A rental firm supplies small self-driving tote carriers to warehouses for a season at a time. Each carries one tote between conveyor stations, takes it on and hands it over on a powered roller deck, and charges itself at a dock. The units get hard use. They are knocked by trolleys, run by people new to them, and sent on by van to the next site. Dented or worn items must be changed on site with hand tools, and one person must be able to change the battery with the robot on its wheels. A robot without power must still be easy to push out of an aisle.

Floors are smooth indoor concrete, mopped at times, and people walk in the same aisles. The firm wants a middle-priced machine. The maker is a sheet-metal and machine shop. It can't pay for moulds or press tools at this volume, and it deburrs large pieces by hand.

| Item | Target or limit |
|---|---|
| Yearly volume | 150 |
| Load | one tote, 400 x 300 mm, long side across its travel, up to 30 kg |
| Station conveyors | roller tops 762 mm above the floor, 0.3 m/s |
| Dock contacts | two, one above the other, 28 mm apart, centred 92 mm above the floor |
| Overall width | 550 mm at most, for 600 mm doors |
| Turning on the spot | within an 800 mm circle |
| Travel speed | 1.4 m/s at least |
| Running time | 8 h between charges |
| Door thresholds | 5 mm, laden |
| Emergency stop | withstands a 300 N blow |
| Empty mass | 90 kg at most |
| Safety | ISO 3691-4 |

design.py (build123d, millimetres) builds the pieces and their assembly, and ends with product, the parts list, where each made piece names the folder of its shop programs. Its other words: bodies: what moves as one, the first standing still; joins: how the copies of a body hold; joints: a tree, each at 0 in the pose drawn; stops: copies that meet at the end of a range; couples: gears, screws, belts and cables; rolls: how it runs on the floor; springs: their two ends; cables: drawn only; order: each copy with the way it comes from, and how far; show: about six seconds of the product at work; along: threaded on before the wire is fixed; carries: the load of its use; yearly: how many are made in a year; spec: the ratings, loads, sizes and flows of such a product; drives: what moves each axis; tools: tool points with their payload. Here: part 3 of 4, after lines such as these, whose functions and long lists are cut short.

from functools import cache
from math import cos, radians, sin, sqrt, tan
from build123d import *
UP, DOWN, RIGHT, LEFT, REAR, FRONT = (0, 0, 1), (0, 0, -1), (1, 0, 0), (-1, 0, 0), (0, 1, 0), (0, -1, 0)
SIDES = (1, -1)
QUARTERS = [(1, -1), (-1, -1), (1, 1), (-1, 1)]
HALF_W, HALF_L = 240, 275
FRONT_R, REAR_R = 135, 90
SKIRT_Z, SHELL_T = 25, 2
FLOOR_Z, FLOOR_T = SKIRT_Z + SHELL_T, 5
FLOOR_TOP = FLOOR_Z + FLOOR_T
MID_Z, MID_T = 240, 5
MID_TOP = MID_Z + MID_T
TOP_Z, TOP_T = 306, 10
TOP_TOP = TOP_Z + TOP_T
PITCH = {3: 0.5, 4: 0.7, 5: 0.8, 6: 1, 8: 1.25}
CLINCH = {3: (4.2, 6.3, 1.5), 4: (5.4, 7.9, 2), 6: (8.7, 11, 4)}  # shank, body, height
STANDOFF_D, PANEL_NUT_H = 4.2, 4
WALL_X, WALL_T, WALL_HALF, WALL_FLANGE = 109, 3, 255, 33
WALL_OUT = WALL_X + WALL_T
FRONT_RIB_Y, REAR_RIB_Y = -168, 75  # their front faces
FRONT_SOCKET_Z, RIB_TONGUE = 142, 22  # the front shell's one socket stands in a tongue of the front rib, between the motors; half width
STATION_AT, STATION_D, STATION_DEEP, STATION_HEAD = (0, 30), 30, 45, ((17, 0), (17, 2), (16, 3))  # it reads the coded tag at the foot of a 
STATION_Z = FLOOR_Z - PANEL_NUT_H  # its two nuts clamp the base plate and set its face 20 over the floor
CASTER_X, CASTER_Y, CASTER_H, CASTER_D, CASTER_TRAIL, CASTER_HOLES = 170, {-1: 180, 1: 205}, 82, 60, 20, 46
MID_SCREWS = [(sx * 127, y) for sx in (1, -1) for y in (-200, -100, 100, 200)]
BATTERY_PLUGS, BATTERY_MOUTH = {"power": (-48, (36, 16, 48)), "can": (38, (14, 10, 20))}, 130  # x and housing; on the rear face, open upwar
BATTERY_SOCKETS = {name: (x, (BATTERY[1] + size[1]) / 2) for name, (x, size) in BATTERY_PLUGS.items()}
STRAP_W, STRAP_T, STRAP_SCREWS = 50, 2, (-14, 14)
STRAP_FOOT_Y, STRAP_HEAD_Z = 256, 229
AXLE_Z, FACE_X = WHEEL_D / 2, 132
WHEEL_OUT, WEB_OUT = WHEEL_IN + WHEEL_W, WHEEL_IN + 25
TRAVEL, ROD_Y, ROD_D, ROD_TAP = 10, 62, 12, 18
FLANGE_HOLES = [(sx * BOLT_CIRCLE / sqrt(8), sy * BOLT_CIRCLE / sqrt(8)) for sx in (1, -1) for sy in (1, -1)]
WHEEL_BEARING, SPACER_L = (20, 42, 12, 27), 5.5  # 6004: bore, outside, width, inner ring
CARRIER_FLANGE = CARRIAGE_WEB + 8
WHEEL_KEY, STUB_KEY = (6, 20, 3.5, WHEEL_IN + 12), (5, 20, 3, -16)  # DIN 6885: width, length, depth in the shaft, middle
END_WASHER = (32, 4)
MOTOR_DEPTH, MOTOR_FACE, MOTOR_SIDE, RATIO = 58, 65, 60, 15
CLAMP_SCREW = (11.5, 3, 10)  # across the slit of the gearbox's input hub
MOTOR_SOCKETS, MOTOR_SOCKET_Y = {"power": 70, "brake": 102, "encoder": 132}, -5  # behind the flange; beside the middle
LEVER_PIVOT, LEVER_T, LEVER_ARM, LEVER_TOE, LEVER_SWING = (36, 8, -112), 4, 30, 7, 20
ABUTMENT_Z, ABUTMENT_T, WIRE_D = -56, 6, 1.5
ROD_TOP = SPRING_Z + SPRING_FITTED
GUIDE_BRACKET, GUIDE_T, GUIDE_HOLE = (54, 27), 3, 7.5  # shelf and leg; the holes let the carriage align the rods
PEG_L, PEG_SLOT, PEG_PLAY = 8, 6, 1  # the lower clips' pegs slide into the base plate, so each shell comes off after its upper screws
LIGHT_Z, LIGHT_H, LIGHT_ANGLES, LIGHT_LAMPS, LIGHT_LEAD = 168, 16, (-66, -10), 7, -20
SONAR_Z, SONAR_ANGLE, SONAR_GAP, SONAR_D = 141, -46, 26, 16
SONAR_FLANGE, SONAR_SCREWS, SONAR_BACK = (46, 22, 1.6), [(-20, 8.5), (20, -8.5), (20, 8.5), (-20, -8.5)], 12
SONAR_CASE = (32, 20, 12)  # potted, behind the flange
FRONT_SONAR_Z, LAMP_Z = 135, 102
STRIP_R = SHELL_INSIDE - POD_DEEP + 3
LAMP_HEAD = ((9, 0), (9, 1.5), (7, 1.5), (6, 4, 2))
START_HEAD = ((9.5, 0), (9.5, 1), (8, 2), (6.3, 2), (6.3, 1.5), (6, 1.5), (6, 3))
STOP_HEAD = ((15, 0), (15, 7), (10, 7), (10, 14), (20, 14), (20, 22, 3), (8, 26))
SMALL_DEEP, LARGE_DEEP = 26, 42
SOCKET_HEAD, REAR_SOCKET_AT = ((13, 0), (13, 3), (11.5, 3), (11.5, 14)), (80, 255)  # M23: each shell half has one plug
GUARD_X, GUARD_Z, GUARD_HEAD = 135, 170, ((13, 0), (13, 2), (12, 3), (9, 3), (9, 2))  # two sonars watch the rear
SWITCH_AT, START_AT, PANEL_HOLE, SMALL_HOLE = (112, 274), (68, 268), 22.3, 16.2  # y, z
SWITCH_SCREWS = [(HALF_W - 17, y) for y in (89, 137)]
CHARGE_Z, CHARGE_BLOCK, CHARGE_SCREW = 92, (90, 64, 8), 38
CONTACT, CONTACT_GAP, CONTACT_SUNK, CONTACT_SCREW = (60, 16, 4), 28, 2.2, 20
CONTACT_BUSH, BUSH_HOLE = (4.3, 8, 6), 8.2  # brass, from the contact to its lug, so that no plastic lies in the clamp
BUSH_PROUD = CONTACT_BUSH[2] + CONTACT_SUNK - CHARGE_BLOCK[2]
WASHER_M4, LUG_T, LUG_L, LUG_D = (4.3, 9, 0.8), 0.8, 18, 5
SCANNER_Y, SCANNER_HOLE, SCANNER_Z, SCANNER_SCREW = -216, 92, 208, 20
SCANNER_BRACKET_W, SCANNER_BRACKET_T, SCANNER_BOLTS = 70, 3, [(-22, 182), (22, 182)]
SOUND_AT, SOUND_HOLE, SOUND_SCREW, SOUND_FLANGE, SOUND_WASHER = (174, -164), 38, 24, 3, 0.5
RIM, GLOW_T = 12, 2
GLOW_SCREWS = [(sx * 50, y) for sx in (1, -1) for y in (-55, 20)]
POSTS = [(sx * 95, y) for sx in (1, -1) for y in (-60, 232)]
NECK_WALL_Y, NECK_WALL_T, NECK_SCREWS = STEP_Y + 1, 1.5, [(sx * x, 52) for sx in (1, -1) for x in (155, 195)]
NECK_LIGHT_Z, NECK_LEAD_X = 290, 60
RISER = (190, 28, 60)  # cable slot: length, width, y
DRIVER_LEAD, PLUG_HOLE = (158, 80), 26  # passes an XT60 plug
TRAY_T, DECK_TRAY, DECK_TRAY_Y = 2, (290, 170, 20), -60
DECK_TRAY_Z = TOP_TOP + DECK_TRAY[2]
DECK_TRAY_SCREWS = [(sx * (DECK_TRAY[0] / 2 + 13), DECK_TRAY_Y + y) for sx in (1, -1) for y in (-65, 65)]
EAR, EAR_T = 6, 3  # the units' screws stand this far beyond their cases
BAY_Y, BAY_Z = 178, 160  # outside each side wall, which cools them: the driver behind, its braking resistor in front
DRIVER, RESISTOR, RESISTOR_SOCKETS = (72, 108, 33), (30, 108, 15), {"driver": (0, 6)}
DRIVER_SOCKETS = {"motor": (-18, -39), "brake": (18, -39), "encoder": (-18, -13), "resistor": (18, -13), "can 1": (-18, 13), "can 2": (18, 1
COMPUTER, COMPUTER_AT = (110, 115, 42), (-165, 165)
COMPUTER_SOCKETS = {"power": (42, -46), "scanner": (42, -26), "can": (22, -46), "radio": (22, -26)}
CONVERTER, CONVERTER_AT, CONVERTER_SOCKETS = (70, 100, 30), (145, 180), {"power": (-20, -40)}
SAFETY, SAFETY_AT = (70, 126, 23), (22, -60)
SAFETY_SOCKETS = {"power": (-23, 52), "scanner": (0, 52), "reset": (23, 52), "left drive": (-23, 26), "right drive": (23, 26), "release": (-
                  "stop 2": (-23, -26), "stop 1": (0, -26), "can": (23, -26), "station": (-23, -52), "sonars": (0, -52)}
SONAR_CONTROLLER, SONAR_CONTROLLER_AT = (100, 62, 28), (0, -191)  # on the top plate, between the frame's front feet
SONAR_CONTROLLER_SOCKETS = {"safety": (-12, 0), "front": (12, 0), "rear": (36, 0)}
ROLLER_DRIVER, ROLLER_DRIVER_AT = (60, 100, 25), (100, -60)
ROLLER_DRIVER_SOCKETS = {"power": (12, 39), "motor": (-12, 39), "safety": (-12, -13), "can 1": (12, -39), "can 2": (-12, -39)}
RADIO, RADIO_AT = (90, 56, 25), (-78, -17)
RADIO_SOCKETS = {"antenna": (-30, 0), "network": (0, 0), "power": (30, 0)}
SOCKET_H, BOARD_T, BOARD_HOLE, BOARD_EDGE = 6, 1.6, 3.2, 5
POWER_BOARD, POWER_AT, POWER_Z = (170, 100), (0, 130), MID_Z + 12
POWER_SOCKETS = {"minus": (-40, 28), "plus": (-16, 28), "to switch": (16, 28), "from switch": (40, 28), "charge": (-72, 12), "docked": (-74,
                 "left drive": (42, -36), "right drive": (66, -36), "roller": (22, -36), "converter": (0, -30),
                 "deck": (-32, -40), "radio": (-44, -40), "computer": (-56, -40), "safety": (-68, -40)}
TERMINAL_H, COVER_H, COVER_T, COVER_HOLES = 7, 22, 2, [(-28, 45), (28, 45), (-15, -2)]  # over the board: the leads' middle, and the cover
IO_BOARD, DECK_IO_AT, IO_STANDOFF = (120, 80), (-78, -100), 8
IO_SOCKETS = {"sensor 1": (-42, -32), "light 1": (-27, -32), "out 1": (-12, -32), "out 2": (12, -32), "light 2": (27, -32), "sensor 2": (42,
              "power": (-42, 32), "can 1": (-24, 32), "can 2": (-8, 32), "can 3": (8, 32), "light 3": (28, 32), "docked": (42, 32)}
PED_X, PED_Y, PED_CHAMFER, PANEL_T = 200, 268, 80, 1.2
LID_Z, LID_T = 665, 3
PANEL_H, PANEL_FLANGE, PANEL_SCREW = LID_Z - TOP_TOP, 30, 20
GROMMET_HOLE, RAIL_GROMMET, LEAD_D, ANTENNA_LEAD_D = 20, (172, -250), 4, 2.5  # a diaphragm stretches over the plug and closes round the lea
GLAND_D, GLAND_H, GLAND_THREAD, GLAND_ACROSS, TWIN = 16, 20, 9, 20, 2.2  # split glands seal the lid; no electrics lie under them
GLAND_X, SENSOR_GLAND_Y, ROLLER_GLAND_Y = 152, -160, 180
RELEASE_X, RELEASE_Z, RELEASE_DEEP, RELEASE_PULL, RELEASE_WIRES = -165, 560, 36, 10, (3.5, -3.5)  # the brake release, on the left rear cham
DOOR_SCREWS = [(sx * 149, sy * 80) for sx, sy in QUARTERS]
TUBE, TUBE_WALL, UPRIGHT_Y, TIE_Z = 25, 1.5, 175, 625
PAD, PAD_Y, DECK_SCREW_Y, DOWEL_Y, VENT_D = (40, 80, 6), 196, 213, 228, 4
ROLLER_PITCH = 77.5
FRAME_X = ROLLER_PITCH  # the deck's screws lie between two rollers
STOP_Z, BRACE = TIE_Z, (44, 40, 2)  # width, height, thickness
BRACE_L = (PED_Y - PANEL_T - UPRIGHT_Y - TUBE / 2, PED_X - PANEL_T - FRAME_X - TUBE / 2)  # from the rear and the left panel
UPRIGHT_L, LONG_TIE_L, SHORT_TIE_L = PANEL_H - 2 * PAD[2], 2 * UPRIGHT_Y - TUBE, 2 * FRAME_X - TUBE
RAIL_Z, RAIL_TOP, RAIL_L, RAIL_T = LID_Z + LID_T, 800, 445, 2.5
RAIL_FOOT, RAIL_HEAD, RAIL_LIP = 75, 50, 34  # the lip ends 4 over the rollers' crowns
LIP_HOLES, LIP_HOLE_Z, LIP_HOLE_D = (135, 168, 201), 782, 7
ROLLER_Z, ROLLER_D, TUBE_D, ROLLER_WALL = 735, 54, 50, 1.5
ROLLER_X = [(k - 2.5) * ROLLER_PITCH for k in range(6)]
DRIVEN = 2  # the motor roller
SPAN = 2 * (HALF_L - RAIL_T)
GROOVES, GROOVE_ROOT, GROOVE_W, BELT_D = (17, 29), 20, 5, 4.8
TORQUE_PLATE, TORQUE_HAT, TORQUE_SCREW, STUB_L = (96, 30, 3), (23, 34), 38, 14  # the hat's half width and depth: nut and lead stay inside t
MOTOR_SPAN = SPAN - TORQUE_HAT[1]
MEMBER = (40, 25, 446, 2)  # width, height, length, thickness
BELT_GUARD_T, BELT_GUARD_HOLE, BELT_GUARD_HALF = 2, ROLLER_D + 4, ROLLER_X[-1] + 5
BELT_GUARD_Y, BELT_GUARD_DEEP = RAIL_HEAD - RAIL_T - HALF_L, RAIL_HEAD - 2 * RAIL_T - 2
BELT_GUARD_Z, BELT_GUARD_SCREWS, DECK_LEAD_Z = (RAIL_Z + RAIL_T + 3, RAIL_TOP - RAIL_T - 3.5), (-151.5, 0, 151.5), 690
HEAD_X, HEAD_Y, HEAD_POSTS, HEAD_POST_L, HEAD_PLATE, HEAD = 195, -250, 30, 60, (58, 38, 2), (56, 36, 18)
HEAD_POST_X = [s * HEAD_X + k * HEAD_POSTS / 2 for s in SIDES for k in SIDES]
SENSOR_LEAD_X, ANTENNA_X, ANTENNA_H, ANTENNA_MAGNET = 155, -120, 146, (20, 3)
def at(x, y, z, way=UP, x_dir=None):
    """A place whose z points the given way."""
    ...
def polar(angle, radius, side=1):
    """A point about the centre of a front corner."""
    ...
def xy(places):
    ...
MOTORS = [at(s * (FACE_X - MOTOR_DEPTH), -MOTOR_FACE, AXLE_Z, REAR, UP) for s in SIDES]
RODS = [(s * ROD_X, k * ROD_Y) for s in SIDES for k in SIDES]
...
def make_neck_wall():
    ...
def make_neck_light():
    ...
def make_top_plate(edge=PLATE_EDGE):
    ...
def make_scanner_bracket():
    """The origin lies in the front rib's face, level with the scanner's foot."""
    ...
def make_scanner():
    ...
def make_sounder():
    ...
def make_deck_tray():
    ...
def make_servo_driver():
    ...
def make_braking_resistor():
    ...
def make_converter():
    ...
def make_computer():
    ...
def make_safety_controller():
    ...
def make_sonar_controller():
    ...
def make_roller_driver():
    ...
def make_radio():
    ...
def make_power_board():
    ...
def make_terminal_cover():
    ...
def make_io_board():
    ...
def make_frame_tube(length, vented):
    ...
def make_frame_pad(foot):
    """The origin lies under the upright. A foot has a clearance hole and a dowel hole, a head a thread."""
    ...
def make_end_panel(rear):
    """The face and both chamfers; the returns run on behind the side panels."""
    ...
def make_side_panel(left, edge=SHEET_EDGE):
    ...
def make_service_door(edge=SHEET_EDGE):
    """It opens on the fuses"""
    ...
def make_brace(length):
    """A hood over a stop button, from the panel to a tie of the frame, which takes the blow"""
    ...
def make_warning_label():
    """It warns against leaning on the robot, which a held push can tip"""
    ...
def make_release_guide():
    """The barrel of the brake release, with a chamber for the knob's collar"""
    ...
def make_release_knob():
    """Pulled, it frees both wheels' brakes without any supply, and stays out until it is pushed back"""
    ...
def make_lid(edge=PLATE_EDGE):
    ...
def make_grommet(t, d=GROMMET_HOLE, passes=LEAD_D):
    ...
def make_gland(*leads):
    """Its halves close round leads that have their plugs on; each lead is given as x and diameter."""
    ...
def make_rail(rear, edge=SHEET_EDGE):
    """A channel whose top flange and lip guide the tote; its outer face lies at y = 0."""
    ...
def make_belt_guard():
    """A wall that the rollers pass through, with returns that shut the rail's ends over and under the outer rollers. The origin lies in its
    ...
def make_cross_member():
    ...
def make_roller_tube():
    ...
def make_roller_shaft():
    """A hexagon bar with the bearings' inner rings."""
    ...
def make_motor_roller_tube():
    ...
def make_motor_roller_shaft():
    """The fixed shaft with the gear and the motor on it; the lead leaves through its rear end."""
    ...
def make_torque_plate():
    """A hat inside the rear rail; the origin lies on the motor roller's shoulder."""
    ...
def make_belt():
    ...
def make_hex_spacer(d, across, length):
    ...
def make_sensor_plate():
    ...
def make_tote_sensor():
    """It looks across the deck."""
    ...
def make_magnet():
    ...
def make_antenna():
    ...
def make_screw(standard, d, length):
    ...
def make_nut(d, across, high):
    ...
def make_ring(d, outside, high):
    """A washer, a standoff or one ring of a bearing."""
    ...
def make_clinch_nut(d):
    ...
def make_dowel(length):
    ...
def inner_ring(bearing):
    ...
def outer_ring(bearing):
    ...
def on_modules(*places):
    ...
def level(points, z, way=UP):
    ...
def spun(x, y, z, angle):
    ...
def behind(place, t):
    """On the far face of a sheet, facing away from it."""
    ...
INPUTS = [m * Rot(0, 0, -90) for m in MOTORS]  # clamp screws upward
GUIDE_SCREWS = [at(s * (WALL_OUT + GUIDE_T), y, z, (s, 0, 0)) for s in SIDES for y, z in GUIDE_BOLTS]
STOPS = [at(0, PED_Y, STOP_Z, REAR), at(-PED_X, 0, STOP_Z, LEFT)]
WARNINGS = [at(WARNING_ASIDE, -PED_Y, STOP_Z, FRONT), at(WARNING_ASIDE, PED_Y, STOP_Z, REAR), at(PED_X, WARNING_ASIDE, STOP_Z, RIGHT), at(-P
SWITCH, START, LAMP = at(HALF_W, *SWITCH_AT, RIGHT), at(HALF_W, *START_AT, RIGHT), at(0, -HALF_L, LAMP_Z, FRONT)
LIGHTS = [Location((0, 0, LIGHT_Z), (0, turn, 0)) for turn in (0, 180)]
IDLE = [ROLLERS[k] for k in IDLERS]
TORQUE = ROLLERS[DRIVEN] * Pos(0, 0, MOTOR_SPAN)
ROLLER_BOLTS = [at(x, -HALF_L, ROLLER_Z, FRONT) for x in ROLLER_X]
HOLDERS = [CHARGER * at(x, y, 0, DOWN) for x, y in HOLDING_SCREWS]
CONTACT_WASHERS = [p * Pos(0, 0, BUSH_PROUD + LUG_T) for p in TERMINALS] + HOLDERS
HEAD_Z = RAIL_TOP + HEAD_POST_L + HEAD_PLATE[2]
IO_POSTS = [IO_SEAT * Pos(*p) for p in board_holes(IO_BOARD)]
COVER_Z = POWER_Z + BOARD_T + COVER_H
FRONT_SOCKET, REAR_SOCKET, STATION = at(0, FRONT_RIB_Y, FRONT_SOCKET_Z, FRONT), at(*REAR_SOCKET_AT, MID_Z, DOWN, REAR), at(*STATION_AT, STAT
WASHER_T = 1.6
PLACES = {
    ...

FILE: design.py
    "Power standoff": level(POWER_POSTS, MID_Z),
    "Power board": [Pos(*POWER_AT, POWER_Z)],
    "Cover spacer": level(COVER_SCREWS, POWER_Z + BOARD_T), "Terminal cover": [Pos(*POWER_AT, COVER_Z)],
    "Computer": [Pos(*COMPUTER_AT, MID_TOP)],
    "Converter": [Pos(*CONVERTER_AT, MID_TOP)],
    "Neck wall": [Pos(0, NECK_WALL_Y, MID_TOP)],
    "Neck light": [at(0, NECK_WALL_Y, NECK_LIGHT_Z, FRONT)],
    "Glow panel": [Pos(0, 0, MID_TOP)],
    "Top plate": [Pos(0, 0, TOP_Z)],
    "Front shell": [Pos(0, 0, SKIRT_Z)],
    "Rear shell": [Pos(0, 0, SKIRT_Z)],
    "Switch panel": [Pos(0, 0, MID_TOP)],
    "Front socket": [FRONT_SOCKET], "Rear socket": [REAR_SOCKET], "Station sensor": [STATION], "Station nut": [behind(STATION, PANEL_NUT_H + FLOOR_T), behind(STATION, 0)],
    "Shell clip": FRONT_CLIPS + REAR_CLIPS, "Skirt clip": LOW_CLIPS, "Skirt peg": LOW_CLIPS,
    "Clip nut": [p * Pos(0, 0, SHELL_T) for p in FRONT_CLIPS + REAR_CLIPS],
    "Right corner pod": [Location()], "Left corner pod": [Location()],
    "Light lens": LIGHTS, "Light strip": LIGHTS,
    "Sonar holder": SONARS[:1], "Sonar": SONARS,
    "Dock lamp": [LAMP], "Start button": [START], "Main switch": [SWITCH], "Stop button": STOPS, "Rear sonar": GUARDS,
    "Release guide": [RELEASE], "Release knob": [RELEASE],
    "Small panel nut": [behind(LAMP, SHELL_T), behind(START, SHELL_T), behind(RELEASE, PANEL_T)],
    "Large panel nut": [behind(SWITCH, SHELL_T), *[behind(p, PANEL_T) for p in STOPS], *[behind(p, SHELL_T) for p in GUARDS], behind(FRONT_SOCKET, WALL_T), behind(REAR_SOCKET, MID_T)],
    "Charging block": [CHARGER],
    "Charging contact": [CHARGER * Pos(0, s * CONTACT_GAP / 2, CHARGE_BLOCK[2] - CONTACT_SUNK) for s in SIDES],
    "Contact bush": [p * Pos(0, 0, BUSH_PROUD - CONTACT_BUSH[2]) for p in TERMINALS], "Cable lug": [p * Pos(0, 0, BUSH_PROUD) for p in TERMINALS],
    "Contact washer": CONTACT_WASHERS, "Contact nut": [p * Pos(0, 0, WASHER_M4[2]) for p in CONTACT_WASHERS],
    "Block nut": [behind(CHARGER * Pos(*p), SHELL_T) for p in BLOCK_SCREWS],
    "Frame dowel": level(FRAME_DOWELS, TOP_Z),
    "Upright": [Pos(sx * FRAME_X, sy * UPRIGHT_Y, TOP_TOP + PANEL_H / 2) for sx, sy in QUARTERS],
    "Long tie": [at(s * FRAME_X, 0, TIE_Z, REAR, DOWN) for s in SIDES],
    "Short tie": [at(0, s * UPRIGHT_Y, TIE_Z, RIGHT, DOWN) for s in SIDES],
    "Foot pad": [spun(sx * FRAME_X, sy * UPRIGHT_Y, TOP_TOP, 90 - sy * 90) for sx, sy in QUARTERS],
    "Head pad": [spun(sx * FRAME_X, sy * UPRIGHT_Y, LID_Z - PAD[2], 90 - sy * 90) for sx, sy in QUARTERS],
    "Deck tray": [Pos(0, DECK_TRAY_Y, TOP_TOP)],
    "Roller driver": [Pos(*ROLLER_DRIVER_AT, DECK_TRAY_Z)],
    "Radio": [Pos(*RADIO_AT, DECK_TRAY_Z)],
    "Safety controller": [Pos(*SAFETY_AT, DECK_TRAY_Z)],
    "Sonar controller": [Pos(*SONAR_CONTROLLER_AT, TOP_TOP)],
    "Front panel": [spun(0, -PED_Y, TOP_TOP, 0)], "Rear panel": [spun(0, PED_Y, TOP_TOP, 180)],
    "Right panel": [spun(PED_X, 0, TOP_TOP, 90)], "Left panel": [spun(-PED_X, 0, TOP_TOP, -90)],
    "Panel nut": level(LID_SCREWS, LID_Z - PANEL_T, DOWN),
    "Rear brace": [behind(STOPS[0], PANEL_T)], "Left brace": [behind(STOPS[1], PANEL_T)],
    "Warning label": WARNINGS,
    "Service door": [DOOR_PLACE], "Door nut": [behind(DOOR_PLACE * Pos(*p), PANEL_T) for p in DOOR_SCREWS],
    "Lid": [Pos(0, 0, LID_Z)],
    "Lid gland": level(GLANDS[:2], RAIL_Z), "Twin gland": level(GLANDS[2:], RAIL_Z), "Gland nut": level(GLANDS, LID_Z, DOWN),
    "Rail grommet": level(RAIL_GROMMETS, RAIL_Z + RAIL_T),
    "Belt guard": [Pos(0, BELT_GUARD_Y, ROLLER_Z)],

    "Guard nut": [at(x, BELT_GUARD_Y - BELT_GUARD_T, LIP_HOLE_Z, FRONT) for x in BELT_GUARD_SCREWS],
    "Guard grommet": [at(x, BELT_GUARD_Y, DECK_LEAD_Z, REAR) for x, _ in RAIL_GROMMETS],
    "Front rail": [spun(0, -HALF_L, RAIL_Z, 0)], "Rear rail": [spun(0, HALF_L, RAIL_Z, 180)],
    "Cross member": [Pos(s * FRAME_X, 0, RAIL_Z + RAIL_T) for s in SIDES],
    "Deck washer": level(DECK_SCREWS, RAIL_Z + RAIL_T + MEMBER[3]),
    "Roller tube": IDLE, "Roller shaft": IDLE,
    "Motor roller tube": [ROLLERS[DRIVEN]], "Motor roller shaft": [ROLLERS[DRIVEN]],
    "Torque plate": [TORQUE], "Torque nut": [TORQUE * Pos(0, 0, TORQUE_PLATE[2])],
    "Rail nut": [behind(TORQUE * Pos(s * TORQUE_SCREW, 0, TORQUE_HAT[1]), TORQUE_PLATE[2]) for s in SIDES] + [at(x, HEAD_Y, RAIL_TOP - RAIL_T, DOWN) for x in HEAD_POST_X],
    "Belt": [ROLLERS[k] * Pos(ROLLER_PITCH / 2, 0, GROOVES[k % 2]) for k in range(5)],
    "Roller washer": ROLLER_BOLTS,
    "Sensor post": [Pos(x, HEAD_Y, RAIL_TOP) for x in HEAD_POST_X],
    "Sensor plate": [Pos(s * HEAD_X, HEAD_Y, z) for z in (RAIL_TOP + HEAD_POST_L, HEAD_Z + HEAD[2]) for s in SIDES],
    "Tote sensor": [Pos(s * HEAD_X, HEAD_Y, HEAD_Z) for s in SIDES],
    "Antenna": [Pos(ANTENNA_X, HEAD_Y, RAIL_TOP)], "Antenna magnet": [Pos(ANTENNA_X, HEAD_Y, RAIL_TOP)],
}

# Screws without a lock nut go in with medium thread locker, other than those in plastic and those of the door.
# Lengths of one head and thread differ by 4 or more, so that they are told apart at the bench.
SCREWS = {  # standard, thread, length, places
    "Caster screw": ("ISO7380", 6, 12, level(CASTER_BOLTS, CASTER_H - 2.5, DOWN)),
    "Bracket screw": ("ISO7380", 6, 12, GUIDE_SCREWS),
    "Carrier screw": ("ISO4762", 5, 25, on_modules(*[Pos(x, y, CARRIER_FLANGE) for x, y in FLANGE_HOLES])),
    "Wheel screw": ("ISO4762", 8, 20, on_modules(Pos(0, 0, WEB_OUT + END_WASHER[1]))),
    "Motor screw": ("ISO4762", 5, 20, [m * at(x, y, -7, DOWN) for m in MOTORS for x, y in FLANGE_HOLES]),
    "Clamp screw": ("ISO4762", 4, 12, [p * at(*CLAMP_SCREW, REAR) for p in INPUTS]),
    "Guide bolt": ("ISO7380", 6, 16, level(RODS, ROD_TOP + GUIDE_T) + level(RODS, FLOOR_Z, DOWN)),
    "Unit screw": ("ISO7380", 4, 8, [p * Pos(0, 0, EAR_T) for p in BAY_SCREWS] + level(NECK_UNIT_SCREWS, MID_TOP + EAR_T) + level(DECK_UNIT_SCREWS, DECK_TRAY_Z + EAR_T)),
    "Board screw": ("ISO7380", 3, 8, [p * Pos(0, 0, IO_STANDOFF + BOARD_T) for p in IO_POSTS] + level(POWER_SCREWS, POWER_Z + BOARD_T)),
    "Cover screw": ("ISO7380", 3, 8, level(COVER_SCREWS, COVER_Z + COVER_T)),
    "Switch panel screw": ("ISO7380", 4, 8, level(SWITCH_SCREWS, MID_TOP + SHELL_T)),
    "Guard screw": ("ISO10642", 3, 8, [at(x, RAIL_HEAD - HALF_L, LIP_HOLE_Z, REAR) for x in BELT_GUARD_SCREWS]),
    "Scanner screw": ("ISO7380", 3, 8, [at(sx * SCANNER_SCREW, SCANNER_Y + sy * SCANNER_SCREW, SCANNER_Z - SCANNER_BRACKET_T, DOWN) for sx, sy in QUARTERS]),
    "Scanner bracket screw": ("ISO7380", 4, 8, [at(x, FRONT_RIB_Y - SCANNER_BRACKET_T, z, FRONT) for x, z in SCANNER_BOLTS]),
    "Strap head screw": ("ISO7380", 4, 8, [at(x, REAR_RIB_Y + WALL_T + STRAP_T, STRAP_HEAD_Z, REAR) for x in STRAP_SCREWS]),
    "Strap foot screw": ("ISO7380", 4, 8, [at(x, STRAP_FOOT_Y, FLOOR_TOP + STRAP_T) for x in STRAP_SCREWS]),
    "Sounder screw": ("ISO7380", 3, 8, level(SOUND_SCREWS, MID_Z - SOUND_FLANGE - SOUND_WASHER, DOWN)),
    "Post foot screw": ("ISO4762", 8, 20, level(POSTS, MID_Z, DOWN)),
    "Mid plate screw": ("ISO10642", 6, 12, level(MID_SCREWS, MID_TOP)),
    "Front shell screw": ("ISO7380", 4, 12, level(xy(FRONT_CLIPS), MID_TOP)),
    "Neck screw": ("ISO7380", 4, 8, level(GLOW_SCREWS, MID_TOP + GLOW_T) + level(NECK_SCREWS, MID_TOP + NECK_WALL_T)),
    "Sonar screw": ("TAPPING", 2.2, 6.5, [p * at(x, y, -SONAR_FLANGE[2], DOWN) for p in SONARS for x, y in SONAR_SCREWS[:2]]),
    "Block screw": ("ISO7380", 4, 12, [CHARGER * Pos(*p, CHARGE_BLOCK[2]) for p in BLOCK_SCREWS]),
    "Contact screw": ("ISO10642", 4, 20, [behind(p, CHARGE_BLOCK[2] - CONTACT_SUNK + CONTACT[2]) for p in HOLDERS]),
    "Terminal screw": ("ISO10642", 4, 20, [behind(p, CHARGE_BLOCK[2] - CONTACT_SUNK + CONTACT[2]) for p in TERMINALS]),
    "Post head screw": ("ISO10642", 8, 25, level(POSTS, TOP_TOP)),
    "Rear shell screw": ("ISO7380", 4, 16, level(xy(REAR_CLIPS), TOP_TOP)),
    "Frame screw": ("ISO4762", 8, 16, level(DECK_SCREWS, TOP_TOP + PAD[2])),
    "Deck tray screw": ("ISO7380", 4, 12, level(DECK_TRAY_SCREWS, TOP_TOP + TRAY_T)),
    "Sonar controller screw": ("ISO7380", 4, 12, level(SONAR_CONTROLLER_SCREWS, TOP_TOP + EAR_T)),
    "Panel screw": ("ISO7380", 4, 8, level(PANEL_SCREWS, TOP_TOP + PANEL_T)),
    "Lid screw": ("ISO7380", 4, 8, level(LID_SCREWS, RAIL_Z)),
    "Roller bolt": ("ISO7380", 8, 16, [p * Pos(0, 0, WASHER_T) for p in ROLLER_BOLTS]),
    "Torque screw": ("ISO7380", 4, 8, [TORQUE * Pos(s * TORQUE_SCREW, 0, TORQUE_HAT[1] + RAIL_T) for s in SIDES]),
    "Deck screw": ("ISO4762", 6, 16, level(DECK_SCREWS, RAIL_Z + RAIL_T + MEMBER[3] + WASHER_T)),
    "Door screw": ("ISO7380", 4, 8, [DOOR_PLACE * Pos(x, y, PANEL_T) for x, y in DOOR_SCREWS]),
    "Sensor screw": ("ISO7380", 4, 30, [Pos(x, HEAD_Y, HEAD_Z + HEAD[2] + HEAD_PLATE[2]) for x in HEAD_POST_X]),
}
PLACES |= {name: screw[3] for name, screw in SCREWS.items()}


def placed(name, piece=None):
    piece = piece or make_screw(*SCREWS[name][:3])
    return [place * piece for place in PLACES[name]]


if __name__ == "__main__":
    assembly = Compound(children=[
        *placed("Base plate", make_base_plate()),  # Base plate
        *placed("Side wall", make_side_wall()),  # Side wall
        *placed("Front rib", make_front_rib()),  # Front rib
        *placed("Rear rib", make_rear_rib()),  # Rear rib
        *placed("Caster shelf", make_caster_shelf()),  # Caster shelf
        *placed("Caster nut", make_clinch_nut(6)),  # Caster nut
        *placed("Rib nut", make_clinch_nut(4)),  # Rib nut
        *placed("Battery pad", make_battery_pad()),  # Battery pad
        *placed("Battery tray", make_battery_tray()),  # Battery tray
        *placed("Battery", make_battery()),  # Battery
        *placed("Battery strap", make_battery_strap()),  # Battery strap
        *placed("Caster plate", make_caster_plate()),  # Caster plate
        *placed("Caster fork", make_caster_fork()),  # Caster fork
        *placed("Caster wheel", make_caster_wheel()),  # Caster wheel
        *placed("Guide bracket", make_guide_bracket()),  # Guide bracket
        *placed("Guide rod", make_guide_rod()),  # Guide rod
        *placed("Ball bush", make_ball_bush()),  # Ball bush
        *placed("Wheel carriage", make_wheel_carriage()),  # Wheel carriage
        *placed("Hub carrier", make_hub_carrier()),  # Hub carrier
        *placed("Axle", make_axle()),  # Axle
        *placed("Wheel hub", make_wheel_hub()),  # Wheel hub
        *placed("Tyre", make_tyre()),  # Tyre
        *placed("Wheel bearing inner ring", inner_ring(WHEEL_BEARING)),  # Wheel bearing inner ring
        *placed("Wheel bearing outer ring", outer_ring(WHEEL_BEARING)),  # Wheel bearing outer ring
        *placed("Inner spacer", make_inner_spacer()),  # Inner spacer
        *placed("Outer spacer", make_outer_spacer()),  # Outer spacer
        *placed("Circlip", make_circlip()),  # Circlip
        *placed("Wheel key", make_key(*WHEEL_KEY[:2])),  # Wheel key
        *placed("Stub key", make_key(*STUB_KEY[:2])),  # Stub key
        *placed("End washer", make_end_washer()),  # End washer
        *placed("Gearbox housing", make_gearbox_housing()),  # Gearbox housing
        *placed("Gearbox output", make_gearbox_output()),  # Gearbox output
        *placed("Gearbox input", make_gearbox_input()),  # Gearbox input
        *placed("Motor stator", make_motor_stator()),  # Motor stator
        *placed("Motor rotor", make_motor_rotor()),  # Motor rotor
        *placed("Motor brake", make_motor_brake()),  # Motor brake
        *placed("Brake lever", make_brake_lever()),  # Brake lever
        *placed("Motor encoder", make_motor_encoder()),  # Motor encoder
        *placed("Buffer", make_buffer()),  # Buffer
        *placed("Spring", make_spring()),  # Spring
        *placed("Spring cap", make_spring_cap()),  # Spring cap
        *placed("Servo driver", make_servo_driver()),  # Servo driver
        *placed("Braking resistor", make_braking_resistor()),  # Braking resistor
        *placed("Bay nut", make_clinch_nut(4)),  # Bay nut
        *placed("IO board", make_io_board()),  # IO board
        *placed("IO standoff", make_ring(3, STANDOFF_D, IO_STANDOFF)),  # IO standoff
        *placed("Tray nut", make_clinch_nut(4)),  # Tray nut
        *placed("Scanner bracket", make_scanner_bracket()),  # Scanner bracket
        *placed("Scanner", make_scanner()),  # Scanner
        *placed("Wall nut", make_clinch_nut(6)),  # Wall nut
        *placed("Mid plate", make_mid_plate()),  # Mid plate
        *placed("Plate grommet", make_grommet(MID_T, PLUG_HOLE, PLUG_HOLE)),  # Plate grommet
        *placed("Edge trim", make_edge_trim()),  # Edge trim
        *placed("Sounder", make_sounder()),  # Sounder
        *placed("Sounder washer", make_ring(3.2, 7, SOUND_WASHER)),  # Sounder washer
        *placed("Neck post", make_neck_post()),  # Neck post
        *placed("Power standoff", make_ring(3, STANDOFF_D, POWER_Z - MID_Z)),  # Power standoff
        *placed("Power board", make_power_board()),  # Power board
        *placed("Cover spacer", make_hex_spacer(3, 5.5, COVER_H)),  # Cover spacer
        *placed("Terminal cover", make_terminal_cover()),  # Terminal cover
        *placed("Computer", make_computer()),  # Computer
        *placed("Converter", make_converter()),  # Converter
        *placed("Safety controller", make_safety_controller()),  # Safety controller
        *placed("Sonar controller", make_sonar_controller()),  # Sonar controller
        *placed("Neck wall", make_neck_wall()),  # Neck wall
        *placed("Neck light", make_neck_light()),  # Neck light
        *placed("Glow panel", make_glow_panel()),  # Glow panel
        *placed("Top plate", make_top_plate()),  # Top plate
        *placed("Front shell", make_front_shell()),  # Front shell
        *placed("Rear shell", make_rear_shell()),  # Rear shell
        *placed("Switch panel", make_switch_panel()),  # Switch panel
        *placed("Front socket", make_panel_device(22, SMALL_DEEP, SOCKET_HEAD)),  # Front socket
        *placed("Rear socket", make_panel_device(22, SMALL_DEEP, SOCKET_HEAD)),  # Rear socket
        *placed("Station sensor", make_panel_device(STATION_D, STATION_DEEP, STATION_HEAD)),  # Station sensor
        *placed("Station nut", make_panel_nut(STATION_D)),  # Station nut
        *placed("Shell clip", make_shell_clip(CLINCH[4][0])),  # Shell clip
        *placed("Skirt clip", make_shell_clip(STANDOFF_D)),  # Skirt clip
        *placed("Skirt peg", make_ring(3, STANDOFF_D, PEG_L)),  # Skirt peg
        *placed("Clip nut", make_clinch_nut(4)),  # Clip nut
        *placed("Right corner pod", make_corner_pod(1)),  # Right corner pod
        *placed("Left corner pod", make_corner_pod(-1)),  # Left corner pod
        *placed("Light lens", make_light_lens()),  # Light lens
        *placed("Light strip", make_light_strip()),  # Light strip
        *placed("Sonar holder", make_sonar_holder()),  # Sonar holder
        *placed("Sonar", make_sonar()),  # Sonar
        *placed("Dock lamp", make_panel_device(16, SMALL_DEEP, LAMP_HEAD)),  # Dock lamp
        *placed("Start button", make_panel_device(16, SMALL_DEEP, START_HEAD)),  # Start button
        *placed("Main switch", make_main_switch()),  # Main switch
        *placed("Stop button", make_panel_device(22, LARGE_DEEP, STOP_HEAD)),  # Stop button
        *placed("Rear sonar", make_panel_device(22, SMALL_DEEP, GUARD_HEAD)),  # Rear sonar
        *placed("Release guide", make_release_guide()),  # Release guide
        *placed("Release knob", make_release_knob()),  # Release knob
        *placed("Small panel nut", make_panel_nut(16)),  # Small panel nut
        *placed("Large panel nut", make_panel_nut(22)),  # Large panel nut
        *placed("Charging block", make_charging_block()),  # Charging block
        *placed("Charging contact", make_charging_contact()),  # Charging contact
        *placed("Contact nut", make_nut(4, 7, 5)),  # Contact nut
        *placed("Contact bush", make_ring(*CONTACT_BUSH)),  # Contact bush
        *placed("Contact washer", make_ring(*WASHER_M4)),  # Contact washer
        *placed("Cable lug", make_cable_lug()),  # Cable lug
        *placed("Block nut", make_clinch_nut(4)),  # Block nut
        *placed("Frame dowel", make_dowel(16)),  # Frame dowel
        *placed("Upright", make_frame_tube(UPRIGHT_L, False)),  # Upright
        *placed("Long tie", make_frame_tube(LONG_TIE_L, True)),  # Long tie
        *placed("Short tie", make_frame_tube(SHORT_TIE_L, True)),  # Short tie
        *placed("Foot pad", make_frame_pad(True)),  # Foot pad
        *placed("Head pad", make_frame_pad(False)),  # Head pad
        *placed("Deck tray", make_deck_tray()),  # Deck tray
        *placed("Roller driver", make_roller_driver()),  # Roller driver
        *placed("Radio", make_radio()),  # Radio
        *placed("Front panel", make_end_panel(False)),  # Front panel
        *placed("Rear panel", make_end_panel(True)),  # Rear panel
        *placed("Right panel", make_side_panel(False)),  # Right panel
        *placed("Left panel", make_side_panel(True)),  # Left panel
        *placed("Panel nut", make_clinch_nut(4)),  # Panel nut
        *placed("Rear brace", make_brace(BRACE_L[0])),  # Rear brace
        *placed("Left brace", make_brace(BRACE_L[1])),  # Left brace
        *placed("Warning label", make_warning_label()),  # Warning label
        *placed("Service door", make_service_door()),  # Service door
        *placed("Door nut", make_clinch_nut(4)),  # Door nut
        *placed("Lid", make_lid()),  # Lid
        *placed("Lid gland", make_gland((0, LEAD_D))),  # Lid gland
        *placed("Twin gland", make_gland((TWIN, LEAD_D), (-TWIN, ANTENNA_LEAD_D))),  # Twin gland
        *placed("Gland nut", make_panel_nut(GLAND_D)),  # Gland nut
        *placed("Rail grommet", make_grommet(RAIL_T)),  # Rail grommet
        *placed("Front rail", make_rail(False)),  # Front rail
        *placed("Rear rail", make_rail(True)),  # Rear rail
        *placed("Cross member", make_cross_member()),  # Cross member
        *placed("Deck washer", make_ring(6.4, 12, WASHER_T)),  # Deck washer
        *placed("Roller tube", make_roller_tube()),  # Roller tube
        *placed("Roller shaft", make_roller_shaft()),  # Roller shaft
        *placed("Motor roller tube", make_motor_roller_tube()),  # Motor roller tube
        *placed("Motor roller shaft", make_motor_roller_shaft()),  # Motor roller shaft
        *placed("Torque plate", make_torque_plate()),  # Torque plate
        *placed("Torque nut", make_nut(12, 18, 6)),  # Torque nut
        *placed("Rail nut", make_clinch_nut(4)),  # Rail nut
        *placed("Belt", make_belt()),  # Belt
        *placed("Belt guard", make_belt_guard()),  # Belt guard
        *placed("Guard nut", make_clinch_nut(3)),  # Guard nut
        *placed("Guard grommet", make_grommet(BELT_GUARD_T)),  # Guard grommet
        *placed("Roller washer", make_ring(8.4, 16, WASHER_T)),  # Roller washer
        *placed("Sensor post", make_hex_spacer(4, 7, HEAD_POST_L)),  # Sensor post
        *placed("Sensor plate", make_sensor_plate()),  # Sensor plate
        *placed("Tote sensor", make_tote_sensor()),  # Tote sensor
        *placed("Antenna", make_antenna()),  # Antenna
        *placed("Antenna magnet", make_magnet()),  # Antenna magnet
        *placed("Caster screw"),  # Caster screw
        *placed("Bracket screw"),  # Bracket screw
        *placed("Carrier screw"),  # Carrier screw
        *placed("Wheel screw"),  # Wheel screw
        *placed("Motor screw"),  # Motor screw
        *placed("Clamp screw"),  # Clamp screw
        *placed("Guide bolt"),  # Guide bolt
        *placed("Unit screw"),  # Unit screw
        *placed("Board screw"),  # Board screw
        *placed("Cover screw"),  # Cover screw
        *placed("Switch panel screw"),  # Switch panel screw
        *placed("Guard screw"),  # Guard screw
        *placed("Scanner screw"),  # Scanner screw
        *placed("Scanner bracket screw"),  # Scanner bracket screw
        *placed("Strap head screw"),  # Strap head screw
        *placed("Strap foot screw"),  # Strap foot screw
        *placed("Sounder screw"),  # Sounder screw
        *placed("Post foot screw"),  # Post foot screw
        *placed("Mid plate screw"),  # Mid plate screw
        *placed("Front shell screw"),  # Front shell screw
        *placed("Neck screw"),  # Neck screw
        *placed("Sonar screw"),  # Sonar screw
        *placed("Block screw"),  # Block screw
        *placed("Contact screw"),  # Contact screw
        *placed("Terminal screw"),  # Terminal screw
        *placed("Post head screw"),  # Post head screw
        *placed("Rear shell screw"),  # Rear shell screw
        *placed("Frame screw"),  # Frame screw
        *placed("Deck tray screw"),  # Deck tray screw
        *placed("Sonar controller screw"),  # Sonar controller screw
        *placed("Panel screw"),  # Panel screw
        *placed("Lid screw"),  # Lid screw
        *placed("Roller bolt"),  # Roller bolt
        *placed("Torque screw"),  # Torque screw
        *placed("Deck screw"),  # Deck screw
        *placed("Door screw"),  # Door screw
        *placed("Sensor screw"),  # Sensor screw
    ])


# ================================================================ Cables
def route(d, *points, on="frame"):
    """A way along straight runs through the points, its corners bent to four diameters where there is room."""
    spots = [Vector(p) for p in points]
    runs = [b - a for a, b in zip(spots, spots[1:])]
    ways = [run.normalized() for run in runs]
    wants = [0, *[4.5 * d * tan(radians(a.get_angle(b) / 2)) for a, b in zip(ways, ways[1:])], 0]
    room = [min(1, (run.length - 0.5) / max(a + b, 0.1)) for run, a, b in zip(runs, wants, wants[1:])]
    through = [(spots[0], ways[0])]
    for k in range(1, len(runs)):
        back = wants[k] * min(room[k - 1], room[k])
        through += [(spots[k] - ways[k - 1] * back, ways[k - 1]), (spots[k] + ways[k] * back, ways[k])]
    through.append((spots[-1], ways[-1]))
    return [[on, [round(v, 2) for v in p], [round(v, 3) for v in w]] for p, w in through]


def cable(d, *routes, finish="black rubber"):
    """Between two routes it hangs in a free bow."""
    return {"d": d, "finish": finish, "through": [point for way in routes for point in way]}


def lead(d, *points, **more):
    return cable(d, route(d, *points), **more)


def plug(place, sockets, high, axis=2):
    """Gives, for a socket's name, the run from the socket straight out to a height, or to an x if the unit hangs on a wall."""
    def run(name, to):
        mouth = tuple((place * Pos(*sockets[name], high)).position)
        return [mouth, tuple(to if k == axis else v for k, v in enumerate(mouth))]
    return run


power = plug(PLACES["Power board"][0], POWER_SOCKETS, BOARD_T)
battery = plug(PLACES["Battery"][0], BATTERY_SOCKETS, BATTERY_MOUTH)
deck_io = plug(PLACES["IO board"][0], IO_SOCKETS, BOARD_T)
driver = {s: plug(place, DRIVER_SOCKETS, DRIVER[2] + SOCKET_H, 0) for s, place in zip(SIDES, DRIVERS)}
resistor = {s: plug(place, RESISTOR_SOCKETS, RESISTOR[2] + SOCKET_H, 0) for s, place in zip(SIDES, RESISTORS)}
computer = plug(PLACES["Computer"][0], COMPUTER_SOCKETS, COMPUTER[2] + SOCKET_H)
converter = plug(PLACES["Converter"][0], CONVERTER_SOCKETS, CONVERTER[2] + SOCKET_H)
safety = plug(PLACES["Safety controller"][0], SAFETY_SOCKETS, SAFETY[2] + SOCKET_H)
sonar_controller = plug(PLACES["Sonar controller"][0], SONAR_CONTROLLER_SOCKETS, SONAR_CONTROLLER[2] + SOCKET_H)
roller_driver = plug(PLACES["Roller driver"][0], ROLLER_DRIVER_SOCKETS, ROLLER_DRIVER[2] + SOCKET_H)
radio = plug(PLACES["Radio"][0], RADIO_SOCKETS, RADIO[2] + SOCKET_H)
HANDS = {1: "right", -1: "left"}
RED, YELLOW, PURPLE, GREY = ({"finish": f"{colour} plastic"} for colour in ("red", "yellow", "purple", "grey"))


def bridge(d, start, start_name, end, end_name, high, **more):
    return lead(d, *start(start_name, high), *end(end_name, high)[::-1], **more)


def bay_run(s, name):
    """Out of a driver's socket; the rear column's leads pass outside the front one's."""
    rear = s * DRIVER_SOCKETS[name][0] > 0
    return rear, driver[s](name, s * (194 if rear else 182))


def from_bay(s, name, high):
    """From a driver's upper socket forward and up through the mid plate's grommet to a height."""
    rear, (mouth, turn) = bay_run(s, name)
    y = DRIVER_LEAD[1] + (-4.5 if rear else 4.5)
    if name.startswith("can"):
        x = s * (DRIVER_LEAD[0] - 5)
        return [mouth, turn, (turn[0], BAY_Y - 42 - 12 * rear, turn[2]), (x, y + 16, 180), (x, y, 222), (x, y, high)]
    x = s * (DRIVER_LEAD[0] + 3.5)
    return [mouth, turn, (x + s * 14 * rear, y + 12 * rear, turn[2]), (x, y, 226), (x, y, high)] if rear else [mouth, turn, (x, y, turn[2] + 12), (x, y, high)]


def along_wall(s, name, z, y):
    """From a driver's lower socket forward to y, between the wall and the guide."""
    rear, (mouth, turn) = bay_run(s, name)
    lane = s * (WALL_OUT + 9)
    return [mouth, turn, (turn[0], BAY_Y - 54 - 8 * rear, turn[2]), (lane, ROD_Y + 34, z), (lane, y, z)]


def motor_leads(s):
    """They rise from the motor, bow over the gearbox with slack for the carriage's travel, and leave through the wall's arch."""
    x, top = s * (FACE_X - MOTOR_DEPTH) + MOTOR_SOCKET_Y, AXLE_Z + MOTOR_SIDE / 2 + SOCKET_H
    for socket, name, d, bend, aside, z, finish in (("power", "motor", 6, 134, 0, 144, "orange plastic"), ("brake", "brake", 4, 138, -8, 137, "black rubber"), ("encoder", "encoder", 4, 142, -16, 151, "black rubber")):
        y = -MOTOR_FACE - MOTOR_SOCKETS[socket]
        tied = route(d, (x, y, top), (x, y, bend), (x + aside, -100, bend + 24), on=f"{HANDS[s]} carriage")
        yield cable(d, tied, route(d, (s * 84, -6, z + 6), *along_wall(s, name, z, 30)[::-1]), finish=finish)

def release_cable(k, s):
    """A Bowden cable from the knob to one brake's lever: its sheath, then its wire."""
    lever = [tuple((MOTORS[k] * Pos(LEVER_PIVOT[0] + LEVER_ARM, LEVER_PIVOT[1], z)).position) for z in (ABUTMENT_Z + 20, ABUTMENT_Z, LEVER_PIVOT[2] + 3)]
    knob = [tuple((RELEASE * Pos(RELEASE_WIRES[k], 0, -deep)).position) for deep in (RELEASE_PULL + 16, RELEASE_DEEP, RELEASE_DEEP + 70)]
    x = -54 + RELEASE_WIRES[k] * 1.5
    way = route(12, *knob[1:], (x, RISER[2], 380), (x, RISER[2], MID_Z - 12)) + route(5, *lever[:2], on=f"{HANDS[s]} carriage")
    return [cable(5, way), cable(WIRE_D, [["brake release", list(knob[0]), way[0][2]]], way, [[f"{HANDS[s]} brake lever", list(lever[2]), list(FRONT)]], finish="steel")]


def front_leads():
    """From the front shell's plug in a loop that lets the shell be drawn 150 off, then up its inside, which they are tied to."""
    mouth, wall = FRONT_RIB_Y - SOCKET_HEAD[-1][1], SHELL_T + 6 - HALF_L

    def loop(s, k, top):
        x, lane = s * (3.2 * k + 1.6), s * (4 * k + 36)
        return [(x, mouth, FRONT_SOCKET_Z), (x, mouth - 20, FRONT_SOCKET_Z), (x, mouth - 20, 52), (lane, mouth - 58, 52), (lane, wall, 52), (lane, wall, top)]

    for s, z, face in ((1, FRONT_SONAR_Z, SONAR_BACK + SONAR_CASE[2]), (-1, LAMP_Z, SMALL_DEEP)):
        yield lead(3, *loop(s, 0, 168), (s * 36, -230, 168), (s * 36, -230, z), (0, -230, z), (0, face - HALF_L, z), **(YELLOW if s > 0 else {}))
        yield lead(3, *loop(s, 1, 197), (*polar(-86, 126, s), 197), (*polar(-62, 100, s), 180), *[(*polar(SONAR_ANGLE, r, s), SONAR_Z) for r in (84, FRONT_R - SONAR_BACK - 1 - SONAR_CASE[2])], **YELLOW)
        yield lead(3, *loop(s, 2, 191), (*polar(-84, 127, s), 191), (*polar(-55, 116, s), 195), (*polar(-34, 104, s), 195), *[(*polar(LIGHT_LEAD, r, s), LIGHT_Z) for r in (100, STRIP_R)])


def front_riser(d, x, lane, end, **more):
    """From the back of the front socket between the motors and up the cable slot."""
    return lead(d, (x, FRONT_RIB_Y + SMALL_DEEP, FRONT_SOCKET_Z), (x, -20, FRONT_SOCKET_Z), (lane, RISER[2], FRONT_SOCKET_Z), (lane, RISER[2], end[1][2]), *end[::-1], **more)


def rear_leads():
    """From the rear shell's plug in a loop that lets the shell be drawn 150 off, to the charging contacts and the rear sonars."""
    def loop(k, low):
        x, y = REAR_SOCKET_AT[0], REAR_SOCKET_AT[1] + 4.2 * (k - 1.5)
        return [(x, y, MID_Z - SOCKET_HEAD[-1][1]), (x, y, low)]

    upper, lower = (tuple((place * Pos(LUG_L, 0, BUSH_PROUD + LUG_D / 2)).position) for place in TERMINALS)
    wall, under = HALF_L - 14, GUARD_Z - 11
    return [lead(4, *loop(0, 54), (-22, 252, 54), (-22, 256, lower[2]), (-10, lower[1] - 3, lower[2]), lower),
            lead(4, *loop(1, 62), (22, 256, 62), (22, 256, upper[2]), (10, upper[1] - 3, upper[2]), upper, **RED),
            lead(4, *loop(2, 70), (54, wall, 70), (54, wall + 4, 128), (-GUARD_X, wall + 2, 128), (-GUARD_X, wall, under), **YELLOW),
            lead(4, *loop(3, 58), (GUARD_X, wall, 58), (GUARD_X, wall, under), **YELLOW)]


def rear_riser(d, dx, dy, high, *end, **more):
    """From the back of the rear socket, under the top plate."""
    x, y = REAR_SOCKET_AT[0] + dx, REAR_SOCKET_AT[1] + dy
    return lead(d, (x, y, MID_Z + SMALL_DEEP), (x, y, high), *end, **more)


def charge_lead(s, high, **more):
    mouth, turn = [(x + 3.6 * s, y, z) for x, y, z in power("charge", high)]
    return rear_riser(4, -5, -4 * s, high, (50, 224 - 4 * s, high), (turn[0], 224 - 4 * s, high), turn, mouth, **more)


def sensor_lead(s):
    """It hangs down the front rail, tucks in under it, and passes the belt guard to its gland."""
    z, rail, lid, over = HEAD_Z + HEAD[2] / 2, RAIL_GROMMETS[s < 0], (s * GLAND_X + TWIN * (s < 0), SENSOR_GLAND_Y), RAIL_Z + GLAND_H + 18
    return lead(LEAD_D, (s * (HEAD_X - HEAD[0] / 2), HEAD_Y, z), (s * 151, HEAD_Y, z), (s * 158, -HALF_L - 4, RAIL_TOP + 8), (s * SENSOR_LEAD_X, -HALF_L - 8, RAIL_Z - 16), (*rail, RAIL_Z - 16), (*rail, DECK_LEAD_Z),
                (rail[0], BELT_GUARD_Y + 12, DECK_LEAD_Z), (lid[0], lid[1] - 28, over), (*lid, over), (*lid, 500), *deck_io("sensor 2" if s > 0 else "sensor 1", 400)[::-1])


def scanner_lead(s, d, end):
    x, y, z = s * (30 + SOCKET_H), SCANNER_Y + 12, SCANNER_Z + 15
    return lead(d, (x, y, z), (s * 66, y, z), (s * 66, -150, 216), (s * 82, RISER[2], 216), (s * 82, RISER[2], end[1][2]), *end[::-1], **GREY)


def heavy(name, *points, **more):
    """Level from an M5 terminal, under its cover."""
    x, y, z = power(name, POWER_Z + BOARD_T + TERMINAL_H)[1]
    return lead(7, (x, y, z), *[(*p, z)[:3] for p in points], **more)


def pack_lead(name, dx, **more):
    (x, y, z), lane = battery("power", 0)[0], POWER_SOCKETS[name][0]
    return heavy(name, (lane, 200), (x + dx, y), (x + dx, y, z), **more)


def switch_lead(name, lane, dy, *first):
    y, z = SWITCH_AT[0] + dy, SWITCH_AT[1]
    return heavy(name, *first, (lane, first[-1][1] if first else POWER_AT[1] + POWER_SOCKETS[name][1]), (lane, y), (160, y, z), (HALF_W - LARGE_DEEP, y, z), **RED)


CABLES = [
    pack_lead("plus", 8, **RED), pack_lead("minus", -5),
    switch_lead("to switch", 98, 4.5, (POWER_SOCKETS["to switch"][0], 200)), switch_lead("from switch", 88, -4.5),
    *rear_leads(), charge_lead(1, 283, **RED), charge_lead(-1, 283), lead(3, *power("docked", 406), (-74, 30, 406), *deck_io("docked", 406)[::-1]),
    *[lead(7, *from_bay(s, "power", 282), *way, *power(f"{HANDS[s]} drive", 282)[::-1], **RED) for s, way in ((1, [(128, 118, 284)]), (-1, [(-132, 52, 282), (-96, 76, 282), (0, 76, 282)]))],
    *[lead(5, *along_wall(s, "resistor", 168, -120), (s * 160, -150, BAY_Z + 6), *resistor[s]("driver", s * 160)[::-1], finish="white plastic") for s in SIDES],
    *[each for s in SIDES for each in motor_leads(s)],
    *[each for k, s in enumerate(SIDES) for each in release_cable(k, s)],
    bridge(5, power, "roller", roller_driver, "power", 392, **RED), bridge(6, power, "converter", converter, "power", 312, **RED),
    bridge(4, power, "deck", deck_io, "power", 412), bridge(4, power, "radio", radio, "power", 388), bridge(4, power, "computer", computer, "power", 320),
    lead(4, *power("safety", 396), (-68, 36, 396), *safety("power", 396)[::-1]),
    # CAN
    lead(4, *from_bay(-1, "can 1", 420), *deck_io("can 1", 420)[::-1], **PURPLE),
    lead(4, *from_bay(-1, "can 2", 330), *from_bay(1, "can 1", 330)[::-1], **PURPLE),
    lead(4, *from_bay(1, "can 2", 299), (110, 90, 299), (96, 190, 299), *battery("can", 299)[::-1], **PURPLE),
    lead(4, *deck_io("can 2", 402), (-62, -99, 402), *roller_driver("can 1", 402)[::-1], **PURPLE), bridge(4, roller_driver, "can 2", safety, "can", 388, **PURPLE),
    bridge(4, deck_io, "can 3", computer, "can", 436, **PURPLE),
    bridge(5, radio, "network", computer, "radio", 444, **GREY), scanner_lead(-1, 5, computer("scanner", 344)),
    # Stop circuit
    scanner_lead(1, 4, safety("scanner", 404)),
    lead(4, (0, PED_Y - LARGE_DEEP, STOP_Z), (0, 205, STOP_Z), (0, 205, 560), (0, 140, 520), *safety("stop 1", 480)[::-1], **YELLOW),
    lead(4, (LARGE_DEEP - PED_X, 0, STOP_Z), (-125, 0, STOP_Z), (-125, 0, 560), *safety("stop 2", 480)[::-1], **YELLOW),
    lead(3, (HALF_W - SMALL_DEEP, *START_AT), (190, *START_AT), (140, 56, 290), (120, 56, 384), *safety("reset", 384)[::-1], **YELLOW),
    lead(3, *[tuple((RELEASE * Pos(0, -out, 6 - RELEASE_DEEP)).position) for out in (8, 60)], *safety("release", 470)[::-1], **YELLOW),
    *[lead(6, *from_bay(s, "safety", 452), *safety(f"{HANDS[s]} drive", 452)[::-1], **YELLOW) for s in SIDES],
    bridge(4, safety, "roller", roller_driver, "safety", 388, **YELLOW),
    rear_riser(6, 4, 0, 291, (24, 205, 291), (24, 205, 452), *sonar_controller("rear", 452)[::-1], **YELLOW),
    front_riser(6, 6, 10, sonar_controller("front", 452), **YELLOW),
    bridge(6, sonar_controller, "safety", safety, "sonars", 396, **YELLOW),
    lead(4, (*STATION_AT, STATION_Z + STATION_DEEP), (*STATION_AT, 100), (-34, RISER[2], 130), (-34, RISER[2], 428), *safety("station", 428)[::-1], **YELLOW),
    # Sensors, lamps and the deck
    *front_leads(),
    *[front_riser(3, x, lane, deck_io(name, high)) for name, x, lane, high in (("light 1", -8, -24, 478), ("out 2", -4.4, -18, 484), ("light 2", -0.8, -12, 490))],
    lead(3, *deck_io("light 3", 460), (NECK_LEAD_X, 66, 460), (NECK_LEAD_X, 66, NECK_LIGHT_Z), (NECK_LEAD_X, NECK_WALL_Y, NECK_LIGHT_Z)),
    lead(3, *deck_io("out 1", 466), (40, RISER[2], 466), (40, RISER[2], 200), (60, -104, 200), (135, -115, 200), (*SOUND_AT, 200), (*SOUND_AT, MID_Z - 18)),
    *[sensor_lead(s) for s in SIDES],
    lead(LEAD_D, *[(ROLLER_X[DRIVEN], y, z) for y, z in ((MOTOR_SPAN + STUB_L - SPAN / 2, ROLLER_Z), (HALF_L - 8, ROLLER_Z), (HALF_L - 8, DECK_LEAD_Z))], (GLAND_X, HALF_L - 8, DECK_LEAD_Z),
         *[(GLAND_X, ROLLER_GLAND_Y, z) for z in (RAIL_Z + GLAND_H + 20, 560)], *roller_driver("motor", 480)[::-1]),
    lead(ANTENNA_LEAD_D, (ANTENNA_X - 15, HEAD_Y, RAIL_TOP + 3), (-148, HEAD_Y - 2, RAIL_TOP + 3), (-160, -HALF_L - 4, RAIL_TOP + 3), (-230, -HALF_L - 5, 726), (-230, -195, 690),
         *[(-GLAND_X - TWIN, SENSOR_GLAND_Y, z) for z in (RAIL_Z + GLAND_H + 14, 600)], *radio("antenna", 480)[::-1]),
]


# ================================================================ The product's lists
def copies(name, *numbers):
    return [f"{name}-{n}" for n in numbers or range(1, len(PLACES[name]) + 1)]


def pair(name, k):
    """The two copies that belong to unit number k."""
    return copies(name, 2 * k - 1, 2 * k)


def four(name, k):
    return copies(name, *range(4 * k - 3, 4 * k + 1))


def put(names, way=None, travel=60):
    step = {"put": [names] if isinstance(names, str) else names}
    return step | ({"from": list(way), "travel": travel} if way else {})


def fit(names, travel=30, sign=1):
    """Steps that bring each copy in along its own axis."""
    steps = {}
    for name in names:
        piece, number = name.rsplit("-", 1)
        way = tuple(round(sign * v, 4) + 0.0 for v in Plane(PLACES[piece][int(number) - 1]).z_dir)
        steps.setdefault(way, []).append(name)
    return [put(group, way, travel) for way, group in steps.items()]


def group(name, *steps):
    return {"group": name, "steps": [s for step in steps for s in (step if isinstance(step, list) else [step])]}


def joined(kind, names, others):
    others = [others] * len(names) if isinstance(others, str) else others
    return [[a, b, kind] for a, b in zip(names, others)]


def twice(names):
    return [name for name in names for _ in range(2)]


def made(name, material, finish):
    return {name: {"folder": name.lower().replace(" ", "_"), "material": material, "finish": finish}}


def bought(name, what, finish=None, material=None, grams=None, threads=None):
    more = {"finish": finish, "material": material, "grams": grams, "threads": threads}
    return {name: {"bought": what} | {key: value for key, value in more.items() if value}}


def thread(d, place, length, male=False, pitch=None):
    return {"male": male, "d": d, "pitch": pitch or PITCH[d], "from": list(place.position), "to": list((place * Pos(0, 0, -length)).position)}


STEEL, SHEET, ALU, ALU_SHEET = "mild steel S235", "steel DC01", "aluminium 6061-T6", "aluminium 5052-H32"
ORANGE, WHITE, BLACK = "#c8432b paint", "#e4e9ee paint", "black paint"
MOTOR = "brushless servo motor 24 V 200 W 3000 rpm 0.64 Nm, 60 flange, with 0.4 Nm spring brake, hand release and safety encoder"
GEARBOX = "right-angle planetary gearbox 15:1, 60 flange, 14 hollow output"
CASTER = "swivel castor 60 x 22, polyurethane, 60 kg"
WHEEL = "drive wheel 150 x 40, 20 bore with keyway, polyurethane cast and bonded on a grooved aluminium rim, 200 kg"
MOTOR_ROLLER = "motor roller 50 mm 24 V 40 W, 20:1 planetary, Hall sensors, holding brake, two belt grooves, 2 mm sleeve"
IDLER = "conveyor roller 50 x 545, aluminium tube, two belt grooves, 2 mm sleeve, 11 hexagon shaft tapped M8"
PULL_KNOB = "locking pull knob 16 mm for two Bowden cables, 10 stroke, with break contact 24 V 2 A"

PIECES = {}
